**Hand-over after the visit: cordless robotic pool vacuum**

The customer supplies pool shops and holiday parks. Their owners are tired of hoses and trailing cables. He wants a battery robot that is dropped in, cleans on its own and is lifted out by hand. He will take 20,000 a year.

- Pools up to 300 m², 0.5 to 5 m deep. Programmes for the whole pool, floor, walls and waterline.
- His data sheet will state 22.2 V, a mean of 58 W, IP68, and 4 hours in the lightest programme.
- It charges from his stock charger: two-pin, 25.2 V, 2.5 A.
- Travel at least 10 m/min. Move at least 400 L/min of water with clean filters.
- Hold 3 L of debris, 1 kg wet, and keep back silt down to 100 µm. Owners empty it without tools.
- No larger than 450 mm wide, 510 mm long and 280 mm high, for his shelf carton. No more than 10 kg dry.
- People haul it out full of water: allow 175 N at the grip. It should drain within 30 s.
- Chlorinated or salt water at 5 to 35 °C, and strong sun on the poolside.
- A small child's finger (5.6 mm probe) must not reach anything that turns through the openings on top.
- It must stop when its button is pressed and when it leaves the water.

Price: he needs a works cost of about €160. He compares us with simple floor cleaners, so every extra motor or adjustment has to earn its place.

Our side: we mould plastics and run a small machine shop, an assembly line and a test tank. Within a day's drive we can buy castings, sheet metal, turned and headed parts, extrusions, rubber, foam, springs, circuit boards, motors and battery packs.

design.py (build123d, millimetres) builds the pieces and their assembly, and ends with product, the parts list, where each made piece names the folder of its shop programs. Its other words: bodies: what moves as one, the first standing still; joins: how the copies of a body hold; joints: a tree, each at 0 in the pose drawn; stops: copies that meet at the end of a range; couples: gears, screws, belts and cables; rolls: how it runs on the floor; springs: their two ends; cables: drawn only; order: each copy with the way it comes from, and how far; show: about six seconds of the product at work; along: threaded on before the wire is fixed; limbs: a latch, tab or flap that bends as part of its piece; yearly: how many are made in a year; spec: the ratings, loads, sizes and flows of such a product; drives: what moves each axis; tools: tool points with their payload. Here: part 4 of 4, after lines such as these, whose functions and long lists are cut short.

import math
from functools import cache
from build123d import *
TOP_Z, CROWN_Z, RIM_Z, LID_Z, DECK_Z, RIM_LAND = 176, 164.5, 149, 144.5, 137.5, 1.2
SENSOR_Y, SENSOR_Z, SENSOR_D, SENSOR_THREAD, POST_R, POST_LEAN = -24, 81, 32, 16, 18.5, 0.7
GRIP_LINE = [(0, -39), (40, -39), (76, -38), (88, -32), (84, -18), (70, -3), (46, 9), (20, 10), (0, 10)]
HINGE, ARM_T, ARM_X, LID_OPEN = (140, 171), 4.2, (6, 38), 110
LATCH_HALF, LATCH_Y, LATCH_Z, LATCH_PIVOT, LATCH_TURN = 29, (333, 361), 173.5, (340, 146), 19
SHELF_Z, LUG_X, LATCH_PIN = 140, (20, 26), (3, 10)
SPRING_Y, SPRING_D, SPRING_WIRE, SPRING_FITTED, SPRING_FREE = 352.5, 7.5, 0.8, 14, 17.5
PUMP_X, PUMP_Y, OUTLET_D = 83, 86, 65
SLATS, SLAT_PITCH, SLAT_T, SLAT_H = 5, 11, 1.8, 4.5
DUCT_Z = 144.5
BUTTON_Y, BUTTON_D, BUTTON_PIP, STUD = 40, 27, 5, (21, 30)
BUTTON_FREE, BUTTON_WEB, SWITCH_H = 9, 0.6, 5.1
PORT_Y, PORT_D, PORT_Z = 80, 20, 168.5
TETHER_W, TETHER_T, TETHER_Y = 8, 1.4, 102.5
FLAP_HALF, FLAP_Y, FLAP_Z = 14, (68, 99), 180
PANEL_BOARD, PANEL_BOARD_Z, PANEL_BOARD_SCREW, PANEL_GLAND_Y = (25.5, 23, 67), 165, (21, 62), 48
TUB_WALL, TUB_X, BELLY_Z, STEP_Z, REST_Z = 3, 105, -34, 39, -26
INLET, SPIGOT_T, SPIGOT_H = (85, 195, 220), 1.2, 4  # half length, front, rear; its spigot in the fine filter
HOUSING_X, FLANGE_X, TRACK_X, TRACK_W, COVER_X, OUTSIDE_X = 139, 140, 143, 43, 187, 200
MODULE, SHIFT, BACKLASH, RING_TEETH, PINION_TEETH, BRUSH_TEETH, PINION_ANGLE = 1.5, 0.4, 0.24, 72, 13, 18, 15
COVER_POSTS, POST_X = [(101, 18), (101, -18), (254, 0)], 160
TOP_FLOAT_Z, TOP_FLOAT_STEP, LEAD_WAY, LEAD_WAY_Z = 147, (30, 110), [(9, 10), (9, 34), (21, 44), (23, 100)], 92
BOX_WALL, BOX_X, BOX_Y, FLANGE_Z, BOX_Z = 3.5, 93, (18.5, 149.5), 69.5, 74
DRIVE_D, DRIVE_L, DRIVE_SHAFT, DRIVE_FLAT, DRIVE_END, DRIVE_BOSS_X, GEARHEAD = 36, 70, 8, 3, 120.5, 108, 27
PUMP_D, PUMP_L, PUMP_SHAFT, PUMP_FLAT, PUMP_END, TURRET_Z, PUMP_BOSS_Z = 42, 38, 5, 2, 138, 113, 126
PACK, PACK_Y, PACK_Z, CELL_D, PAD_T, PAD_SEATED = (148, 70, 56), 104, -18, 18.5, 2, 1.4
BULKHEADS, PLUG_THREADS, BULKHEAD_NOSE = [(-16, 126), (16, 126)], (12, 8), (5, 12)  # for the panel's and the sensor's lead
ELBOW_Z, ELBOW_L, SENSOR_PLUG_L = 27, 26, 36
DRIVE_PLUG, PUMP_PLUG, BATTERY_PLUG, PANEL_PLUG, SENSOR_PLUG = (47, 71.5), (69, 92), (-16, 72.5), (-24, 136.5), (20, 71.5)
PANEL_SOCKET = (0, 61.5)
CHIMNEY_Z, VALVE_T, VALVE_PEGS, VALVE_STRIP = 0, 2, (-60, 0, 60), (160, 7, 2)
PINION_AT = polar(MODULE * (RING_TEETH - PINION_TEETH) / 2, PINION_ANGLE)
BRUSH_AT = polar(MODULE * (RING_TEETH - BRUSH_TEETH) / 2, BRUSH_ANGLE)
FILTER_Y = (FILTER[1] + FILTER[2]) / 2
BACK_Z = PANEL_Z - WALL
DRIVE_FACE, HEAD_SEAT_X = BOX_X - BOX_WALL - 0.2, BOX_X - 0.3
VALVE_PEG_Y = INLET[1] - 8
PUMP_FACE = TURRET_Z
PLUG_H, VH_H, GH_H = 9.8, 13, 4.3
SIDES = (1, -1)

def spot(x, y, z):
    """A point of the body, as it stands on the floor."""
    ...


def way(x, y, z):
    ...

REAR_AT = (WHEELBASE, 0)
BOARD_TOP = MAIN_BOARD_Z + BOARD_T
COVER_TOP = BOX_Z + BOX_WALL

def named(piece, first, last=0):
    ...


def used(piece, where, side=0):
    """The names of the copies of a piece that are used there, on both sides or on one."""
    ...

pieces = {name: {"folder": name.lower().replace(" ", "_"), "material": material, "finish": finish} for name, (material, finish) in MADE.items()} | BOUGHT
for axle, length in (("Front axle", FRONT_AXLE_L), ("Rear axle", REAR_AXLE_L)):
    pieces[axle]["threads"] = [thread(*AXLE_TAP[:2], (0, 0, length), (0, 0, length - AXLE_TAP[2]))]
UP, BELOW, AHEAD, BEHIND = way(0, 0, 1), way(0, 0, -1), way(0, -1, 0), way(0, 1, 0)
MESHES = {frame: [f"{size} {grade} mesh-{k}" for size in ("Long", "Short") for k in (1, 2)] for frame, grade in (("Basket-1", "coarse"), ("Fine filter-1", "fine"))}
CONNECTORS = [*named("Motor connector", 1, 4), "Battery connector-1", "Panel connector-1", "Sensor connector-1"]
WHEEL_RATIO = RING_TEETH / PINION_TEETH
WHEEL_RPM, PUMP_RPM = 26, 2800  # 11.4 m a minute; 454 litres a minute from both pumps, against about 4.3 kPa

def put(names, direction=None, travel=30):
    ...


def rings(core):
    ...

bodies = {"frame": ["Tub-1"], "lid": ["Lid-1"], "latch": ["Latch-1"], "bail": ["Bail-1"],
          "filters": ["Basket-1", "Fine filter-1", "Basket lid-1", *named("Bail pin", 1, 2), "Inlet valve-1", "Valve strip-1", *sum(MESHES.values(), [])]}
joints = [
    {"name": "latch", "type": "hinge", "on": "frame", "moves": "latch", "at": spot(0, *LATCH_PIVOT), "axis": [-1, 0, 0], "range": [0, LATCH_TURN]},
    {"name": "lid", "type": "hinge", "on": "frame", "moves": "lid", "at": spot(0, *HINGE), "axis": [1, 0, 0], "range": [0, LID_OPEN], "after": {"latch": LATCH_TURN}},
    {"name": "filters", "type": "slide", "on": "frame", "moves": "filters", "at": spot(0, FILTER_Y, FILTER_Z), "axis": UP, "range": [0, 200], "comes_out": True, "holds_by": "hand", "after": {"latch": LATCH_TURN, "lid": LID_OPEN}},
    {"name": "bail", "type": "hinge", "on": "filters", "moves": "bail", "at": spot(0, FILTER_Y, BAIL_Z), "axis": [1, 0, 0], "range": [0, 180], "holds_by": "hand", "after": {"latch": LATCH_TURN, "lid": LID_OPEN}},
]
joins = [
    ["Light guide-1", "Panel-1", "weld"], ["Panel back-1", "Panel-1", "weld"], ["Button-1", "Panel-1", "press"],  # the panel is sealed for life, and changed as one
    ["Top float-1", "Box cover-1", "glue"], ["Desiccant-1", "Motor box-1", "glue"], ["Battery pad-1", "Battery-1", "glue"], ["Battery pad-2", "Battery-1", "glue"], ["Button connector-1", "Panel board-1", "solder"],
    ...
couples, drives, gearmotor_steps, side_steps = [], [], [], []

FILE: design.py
for k, (side, hand) in enumerate(((1, "right"), (-1, "left")), 1):
    out, housing = [side, 0, 0], f"{hand.capitalize()} gear housing-1"
    wheel_bushes, housing_bushes = used("Bush", "front wheel", side), used("Bush", "housing", side)
    bodies |= {
        f"{hand} front wheel": [f"Front wheel-{k}", *wheel_bushes],
        f"{hand} pinion": [f"Gearmotor shaft-{k}", f"Pinion-{k}", *used("Motor screw", "pinions", side)],
        f"{hand} front brush": [f"Brush gear-{k}", f"Brush core-{k}", *rings(k)],
        f"{hand} rear wheel": [f"Rear axle-{k}", f"Rear wheel-{k}", f"Wheel cap-{k}", f"Axle screw-{k + 2}", f"Brush core-{k + 2}", *rings(k + 2)],
        f"{hand} impeller": [f"Pump shaft-{k}", f"Impeller-{k}", *used("Motor screw", "impellers", side)],
    }
    joints += [{"name": f"{hand} {name}", "type": "hinge", "on": "frame", "moves": f"{hand} {name}", "at": spot(side * x, *p), "axis": [1, 0, 0]}
               for name, x, p in (("front wheel", POST_X, (0, 0)), ("pinion", DRIVE_BOSS_X, PINION_AT), ("front brush", TUB_X, BRUSH_AT), ("rear wheel", FLANGE_X, REAR_AT))]
    joints.append({"name": f"{hand} impeller", "type": "hinge", "on": "frame", "moves": f"{hand} impeller", "at": spot(side * PUMP_X, PUMP_Y, PUMP_FACE), "axis": UP})
    couples += [
        {"follows": f"{hand} pinion", "drive": f"{hand} front wheel", "ratio": WHEEL_RATIO, "between": [f"Pinion-{k}", f"Front wheel-{k}"]},
        {"follows": f"{hand} front brush", "drive": f"{hand} front wheel", "ratio": RING_TEETH / BRUSH_TEETH, "between": [f"Brush gear-{k}", f"Front wheel-{k}"]},
        {"follows": f"{hand} rear wheel", "drive": f"{hand} front wheel", "between": [f"Rear wheel-{k}", f"Front wheel-{k}"], "belt": f"Track-{k}"},
    ]
    # Gearmotor: 0.04 N m x 27 x 0.75 = 0.8 N m at its shaft, 1.6 at the current limit; then 72:13 at 0.85. At 3890 rpm and 1.1 A it needs
    # 16.3 V + 3 V for winding, driver and shunt. Pump motor: at 2800 rpm and 1.75 A, 17.6 + 2.4 V, with 4 W of heat, 16 K over the water.
    drives += [
        {"joint": f"{hand} front wheel", "by": [f"Gearmotor-{k}", f"Gearmotor shaft-{k}"], "rated": 3.7, "peak": 7.5, "speed": 6 * WHEEL_RPM},
        {"joint": f"{hand} impeller", "by": [f"Pump motor-{k}", f"Pump shaft-{k}"], "rated": 0.1, "peak": 0.15, "speed": 6 * PUMP_RPM},
    ]
    joins += [[f"Front axle-{k}", housing, "press"], [f"Side float-{k}", housing, "glue"], [f"Side insert-{k}", f"Side cover-{k}", "snap"], [f"Pinion bush-{k}", housing, "press"], [f"Duct gasket-{k}", "Deck-1", "glue"],
              *([name, f"Front wheel-{k}", "press"] for name in wheel_bushes), *([name, housing, "press"] for name in housing_bushes)]
    inward = [-side, 0, 0]
    gearmotor_steps += [
        {"put": [f"Gearmotor-{k}", f"Gearmotor shaft-{k}"], "path": [[-side * (DRIVE_END - DRIVE_FACE + 2), 0, 0], [round(90 * v, 3) for v in UP]]},
        put(used("Screw O-ring", "gearmotors", side), out), put(used("Sealing screw", "gearmotors", side), out), put(f"Drive seal-{k}", out, 35), put(f"Drive seal-{k + 2}", out, 35),
    ]
    for core in (k, k + 2):
        side_steps += [{"group": f"brush {core}", "steps": [put(f"Brush core-{core}"), *(put(name, out, 110) for name in rings(core))]}, put(f"@brush {core}", out, 130)]
    side_steps += [
        {"group": f"{hand} housing", "steps": [put(housing), put(f"Front axle-{k}", inward, 80), put([housing_bushes[0], housing_bushes[2], f"Pinion bush-{k}"], out), put(housing_bushes[1], inward), put(f"Rear axle-{k}", inward, 85), put(f"Side float-{k}", out, 60)]},
        put(f"@{hand} housing", out, 60), put(used("Shell screw", "housing", side), out, 80),
        put(f"Pinion-{k}", out, 80), put(used("Motor screw", "pinions", side), out, 80), put(f"Brush gear-{k}", out, 100),
        {"group": f"{hand} wheel", "steps": [put(f"Front wheel-{k}"), put(wheel_bushes[0], inward), put(wheel_bushes[1], out)]},
        put(f"@{hand} wheel", out, 65), put(f"Rear wheel-{k}", out, 50), put(f"Wheel cap-{k}", out), put(f"Axle screw-{k + 2}", out),
        put(f"Track-{k}", out, 50), put(f"Side cover-{k}", out, 40), put([*used("Shell screw", "cover", side), f"Axle screw-{k}"], out, 55), put(f"Side insert-{k}", out, 20),
    ]


def mesh_steps(frame, sign):
    ways = (AHEAD, BEHIND, [1, 0, 0], [-1, 0, 0])
    if sign > 0:
        return [put(name, direction, 10) for name, direction in zip(MESHES[frame], ways)]
    return [{"put": [name], "path": [[-3 * v for v in direction], [170 * v for v in UP]]} for name, direction in zip(MESHES[frame], ways)]


order = [
    put("Tub-1"),
    {"group": "bottom plate", "steps": [put("Bottom plate-1"), put(named("Drain flap", 1, 2), UP, 10)]},
    put("@bottom plate", BELOW), put(used("Short shell screw", "plate"), BELOW, 35),
    {"group": "motor unit", "steps": [
        put("Motor box-1"), put("Desiccant-1", UP, 100), *gearmotor_steps,
        put("Battery pad-1", UP, 100), put("Battery-1", UP, 100), put("Battery pad-2", UP, 50), put("Battery tray-1", UP, 95), put(used("Short shell screw", "tray"), UP, 100),
        {"group": "main board", "steps": [put("Main board-1"), put(CONNECTORS, UP, 15)]},
        put("@main board", UP), put(used("Small screw", "main board"), UP, 40), put("Box O-ring-1", UP, 10),
        {"group": "box cover", "steps": [
            put("Box cover-1"),
            *(put([f"Pump motor-{k}", f"Pump shaft-{k}"], BELOW, 70) for k in (1, 2)),
            put(used("Screw O-ring", "turrets"), UP), put(named("Flow guide", 1, 2), UP), put(used("Screw O-ring", "guides"), UP), put(named("Guide screw", 1, 8), UP, 45),
            put(named("Pump seal", 1, 2), UP, 35), put(named("Pump seal", 3, 4), UP, 35),
            put(named("Impeller", 1, 2), UP), put(used("Motor screw", "impellers"), UP), put(["Panel bulkhead-1", "Sensor bulkhead-1"], UP), put(named("Gland nut", 1, 2), BELOW)]},
        put("@box cover", UP), put(used("Shell screw", "box rim"), UP, 85), put("Top float-1", UP, 70)]},
    put("@motor unit", UP, 150), put(used("Shell screw", "box", 1), [1, 0, 0]), put(used("Shell screw", "box", -1), [-1, 0, 0]),
    {"group": "filters", "steps": [
        put("Basket-1"), *mesh_steps("Basket-1", -1), put("Inlet valve-1", UP, 160), put("Valve strip-1", UP, 160),
        {"group": "fine filter", "steps": [put("Fine filter-1"), *mesh_steps("Fine filter-1", 1)]},
        put("@fine filter", BELOW, 180), put("Basket lid-1", UP, 20), put("Bail-1", UP, 20), put("Bail pin-1", [1, 0, 0], 15), put("Bail pin-2", [-1, 0, 0], 15)]},
    put("@filters", UP, 160),
    {"group": "upper body", "steps": [
        put("Deck-1"), put(named("Grille", 1, 2), UP), put(used("Small screw", "grilles"), UP), put(named("Duct gasket", 1, 2), BELOW),
        {"put": ["Lid-1"], "turn": {"at": spot(0, *HINGE), "axis": [1, 0, 0], "angle": 60}, "path": [[far * v for v in direction] for far, direction in ((8, BEHIND), (8, BELOW), (30, BEHIND), (60, UP))]},
        put(named("Hinge keeper", 1, 2), BELOW, 70), put(used("Small screw", "keepers"), BELOW, 70),
        put("Latch spring-1", UP), put("Latch-1", UP, 45), put("Latch pin-1", [1, 0, 0], 15), put("Latch pin-2", [-1, 0, 0], 15),
        {"group": "panel", "steps": [
            put("Panel-1"), put("Light guide-1", BELOW), put("Button-1", BELOW), put("Button seat-1", BELOW), put("Charging socket-1", UP), put("Gland nut-4", BELOW),
            {"group": "panel board", "steps": [put("Panel board-1"), put("Button connector-1", BELOW, 10)]},
            put("@panel board", BELOW), put(used("Small screw", "panel board"), BELOW), put(named("Contact O-ring", 1, 2), UP, 10), put(named("Water contact", 1, 2), UP), put(named("Contact nut", 1, 2), BELOW),
            {"group": "panel back", "steps": [put("Panel back-1"), put("Gland-1", BELOW), put("Gland nut-3", UP)]},
            put("@panel back", BELOW), put("Port flap-1", UP, 15)]},
        put("@panel", BELOW, 75), put(named("Panel screw", 1, 4), BELOW, 60),
        put("Handle underside-1", BELOW, 40), put(used("Shell screw", "handle"), BELOW, 40),
        # The sensor's lead goes ahead of it, plug first, through the hole and the nut
        {"group": "nose", "steps": [put("Nose shell-1"), put("Sensor-1", AHEAD, 70), put("Sensor nut-1", BEHIND)]},
        put("@nose", BELOW, 40), put(used("Shell screw", "deck"), BELOW, 105)]},
    # The upper body waits 140 above its seat, and both leads, 240 long, are plugged in from above in plain view; their loops settle in the top float
    put(["Panel plug-1", "Sensor plug-1"], UP, 20), put("@upper body", UP, 140), put(used("Shell screw", "towers"), BELOW, 175),
    put(["Front brush support-1", "Rear brush support-1"], BELOW, 60), put(used("Short shell screw", "supports"), BELOW), put(named("Centre pin", 1, 2), [1, 0, 0]),
    *side_steps,
]


def cable(d, finish, *stations):
    return {"d": d, "finish": finish, "through": [["frame", spot(*p), way(*direction)] for p, direction in stations]}


# Supply. PACK+ 22.2 V (25.2 V full) from the battery, 9 A at the current limits, through its protection board and a 10 A fuse to VBAT.
# VM, for the motors: from VBAT through a MOSFET that a flip-flop holds on. The button, wet or dry, clears the flip-flop without the
# processor: that is the stop. The processor opens it too, on a stall and when the water contacts fall dry.
# VSYS: from VBAT through a second MOSFET, which the button switches on and the processor holds until the work is done; off, the robot
# draws a few microamps. From VSYS, +5V, 0.3 A, by a step-down converter, for the Hall sensors and the ranger, and from that +3V3,
# 0.15 A, by a regulator, for the processor, the inertial sensor and the panel.
# Charger, 25.2 V 2.5 A: it feeds VSYS, and reaches VBAT through a diode and a third MOSFET, on only while the pack is at 0 to 45 C.
# Gearmotors (limit 2 A) and pump motors (limit 2.5 A): sine drive by a DRV8313 each, with a shunt and its comparator; an 8-core lead
# (3 phases, 3 Halls, 5 V, ground). Panel: a 10-core lead through its gland to an M12 plug, 4 cores for the charger and 6 for button,
# lights and water contacts. Ranger: a potted 4-core lead to an M8 plug, and on to a serial port. No cable crosses a joint.
# The leads inside the box have a loop, so that they are plugged in with the cover raised; a bundle of wires is drawn as one cord
RISE, FALL, REAR, FORE = (0, 0, 1), (0, 0, -1), (0, 1, 0), (0, -1, 0)
PLUG_Z, LEAD_Z, LOOP_Z = BOARD_TOP + PLUG_H, COVER_TOP + ELBOW_Z, BOX_Z - 5.5
ELBOW = (BULKHEADS[0][0], BULKHEADS[0][1] - ELBOW_L, LEAD_Z)
TAILS = [(x, y, COVER_TOP - 10) for x, y in BULKHEADS]
cables = [
    cable(4, "red rubber", ((0, PACK_Y - PACK[1] / 2, 24), FORE), ((-4, 38, 44), RISE), ((-10, 50, BOARD_TOP + VH_H - 3), REAR), ((BATTERY_PLUG[0], BATTERY_PLUG[1] - 3.5, BOARD_TOP + VH_H - 3), REAR)),
    *(cable(3, "black rubber", ((side * 28, PINION_AT[0], PINION_AT[1] + DRIVE_D / 2), RISE), ((side * 36, PINION_AT[0] + 2, PLUG_Z - 3), RISE), ((side * 41, 58, PLUG_Z + 11), REAR), ((side * DRIVE_PLUG[0], DRIVE_PLUG[1], PLUG_Z), FALL)) for side in SIDES),
    *(cable(2.5, "black rubber", ((side * (PUMP_X - 2), PUMP_Y + 14, PUMP_FACE - PUMP_L), FALL), ((side * 70, 108, LOOP_Z - 3), (-side, 0.3, 0)), ((side * 34, 110, LOOP_Z - 1), (-side, 0, 0)), ((side * 24, 100, LOOP_Z), FORE),
            ((side * 34, 90, LOOP_Z), (side, 0, 0)), ((side * (PUMP_PLUG[0] - 9), PUMP_PLUG[1], LOOP_Z), (side, 0, 0)), ((side * PUMP_PLUG[0], PUMP_PLUG[1], PLUG_Z), FALL)) for side in SIDES),
    cable(5, "black rubber", ((0, PANEL_GLAND_Y, BACK_Z + 8), FALL), ((0, PANEL_GLAND_Y, BACK_Z - 22), FALL), ((0, 70, LEAD_Z - 5), REAR), ((0, 98, LEAD_Z - 5), REAR), ((0, 116, LEAD_Z + 13), RISE),
          ((-3, 98, LEAD_Z + 31), FORE), ((-13, 70, LEAD_Z + 32), FORE), ((-15, 53, LEAD_Z + 16), FALL), ((ELBOW[0], 70, LEAD_Z), REAR), (ELBOW, REAR)),
    cable(2, "grey rubber", (TAILS[0], FALL), ((-14, 117, PLUG_Z + 2), FORE), ((-15, 88, PLUG_Z + 3), FORE), ((-8, 81, PLUG_Z + 3), (1, 0, 0)), ((-2, 88, PLUG_Z + 3), REAR), ((-4, 122, PLUG_Z + 3), REAR), ((-13, 135, PLUG_Z + 3), (-1, 0.2, 0)), ((*PANEL_PLUG, PLUG_Z), (-1, 0, -0.6))),
    cable(3.5, "black rubber", ((0, SENSOR_Y + 19, SENSOR_Z), REAR), ((3, 20, LEAD_WAY_Z + 5), (0.1, 0.9, 0.3)), ((10, 70, LEAD_WAY_Z + 4), REAR), ((10, 83, LEAD_WAY_Z + 17), RISE), ((13, 70, LEAD_WAY_Z + 30), FORE),
          ((16, 58, LEAD_WAY_Z + 18), FALL), ((17, 72, LEAD_WAY_Z + 6), REAR), ((17, 98, LEAD_WAY_Z + 26), (0, 0.3, 1)), ((16, 113, LEAD_WAY_Z + 38), REAR), ((*BULKHEADS[1], COVER_TOP + SENSOR_PLUG_L), FALL)),
    cable(2, "grey rubber", (TAILS[1], FALL), ((14, 117, PLUG_Z + 2), FORE), ((6, 48, PLUG_Z + 3), FORE), ((13, 41, PLUG_Z + 2), (1, 0, 0)), ((SENSOR_PLUG[0], 48, PLUG_Z), REAR), ((SENSOR_PLUG[0], SENSOR_PLUG[1] - 2, PLUG_Z - 2), REAR)),
    cable(1.2, "grey rubber", ((0, PANEL_GLAND_Y, BACK_Z + 7), RISE), ((0, PANEL_GLAND_Y + 4, BACK_Z + 11.5), REAR), ((0, PANEL_SOCKET[1] - 2, BACK_Z + 11.5), REAR)),
    *(cable(1.2, colour, ((side, PANEL_GLAND_Y, BACK_Z + 7), RISE), ((side * 6, PANEL_GLAND_Y + 3, BACK_Z + 11.5), (side, 0.5, 0)), ((side * 13, PANEL_GLAND_Y + 14, BACK_Z + 8.5), REAR), ((side * 12, PORT_Y - 6, BACK_Z + 5), (-side * 0.4, 1, 0)), ((side * 3, PORT_Y, PORT_Z - 10), (-side, 0, 0.8))) for side, colour in ((1, "red rubber"), (-1, "black rubber"))),
]

product = {
    "name": "Cordless robotic pool vacuum",
    "yearly": 20000,
    "pieces": pieces,
    "bodies": bodies,
    "joins": joins,
    "joints": joints,
    "stops": [
        {"joint": "latch", "at": 0, "between": ["Latch-1", "Deck-1"]}, {"joint": "latch", "at": LATCH_TURN, "between": ["Latch-1", "Deck-1"]},
        {"joint": "lid", "at": 0, "between": ["Lid-1", "Deck-1"]}, {"joint": "lid", "at": LID_OPEN, "between": ["Lid-1", "Deck-1"]},
        {"joint": "filters", "at": 0, "between": ["Fine filter-1", "Tub-1"]},
        {"joint": "bail", "at": 0, "between": ["Bail-1", "Basket lid-1"]}, {"joint": "bail", "at": 180, "between": ["Bail-1", "Basket lid-1"]},
    ],
    "limbs": [
        {"name": "button", "of": "Button-1", "box": [[-3, -3, PANEL_BOARD_Z + 5], [3, 3, TOP_Z + 1]], "at": spot(0, BUTTON_Y - BUTTON_FREE / 2, TOP_Z - 1), "axis": [-1, 0, 0], "range": [0, 8]},
        {"name": "port flap", "of": "Port flap-1", "box": [[-FLAP_HALF - 1, FLAP_Y[0] - 5, TOP_Z - 5], [FLAP_HALF + 1, FLAP_Y[1] + 0.5, FLAP_Z + 1]], "at": spot(0, FLAP_Y[1] + 1.5, TOP_Z + TETHER_T), "axis": [-1, 0, 0], "range": [0, 100]},
        {"name": "inlet valve", "of": "Inlet valve-1", "box": [[-INLET[0] - 6, 5, -1], [INLET[0] + 6, 40, VALVE_T + 1]], "at": spot(0, VALVE_PEG_Y + 5, CHIMNEY_Z + VALVE_T), "axis": [1, 0, 0], "range": [0, 70]},
    ],
    "couples": couples,
    "drives": drives,
    "springs": [{"copy": "Latch spring-1", "from": ["frame", spot(0, SPRING_Y, SHELF_Z)], "to": ["latch", spot(0, SPRING_Y, SHELF_Z + SPRING_FITTED)]}],
    "rolls": {"along": [0, -1, 0], "wheels": [[f"{hand} front wheel", f"Front wheel-{k}"] for k, hand in enumerate(("right", "left"), 1)]},
    "tools": [{"on": "Basket-1", "at": spot(0, FILTER_Y, 30), "payload_kg": 1}],
    "cables": cables,
    "order": order,
    "show": [
        {"move": {"roll": 350, "right impeller": 2160, "left impeller": 2160}, "seconds": 2.5, "steady": True},
        {"move": {"latch": LATCH_TURN}, "seconds": 0.4},
        {"move": {"lid": LID_OPEN}, "seconds": 0.9},
        {"move": {"bail": 90}, "seconds": 0.4},
        {"move": {"filters": 150}, "seconds": 0.9},
        {"move": {"filters": 0}, "seconds": 0.7},
        {"move": {"bail": 0}, "seconds": 0.3},
        {"move": {"lid": 0}, "seconds": 0.7},
        {"move": {"latch": 0}, "seconds": 0.3},
    ],
    "spec": {
        "size": [400, 456, 253],
        "grams": 8500,
        "volts": 22.2, "watts": 58, "ip": 68, "run_hours": 4,  # in the lightest program; at full flow it draws about 90 W on the floor and 115 W on a wall
        "loads": [{"on": "Deck-1", "newtons": 175, "way": way(0, -0.86, 0.51), "at": spot(0, GRIP_LINE[0][1], DECK_Z)}],  # hauled out by the handle, full of water
        # The water passes both meshes, whose pores aren't drawn, and the slots of a pump's cage
        "flows": [{"of": "water", "bar": 0.05, "in": spot(0, sum(INLET[1:]) / 2, BELLY_Z - 3), "out": spot(PUMP_X, PUMP_Y + SLAT_PITCH / 2, DUCT_Z + 8), "open": {"inlet valve": 70}, "bore": 3}],
    },
}
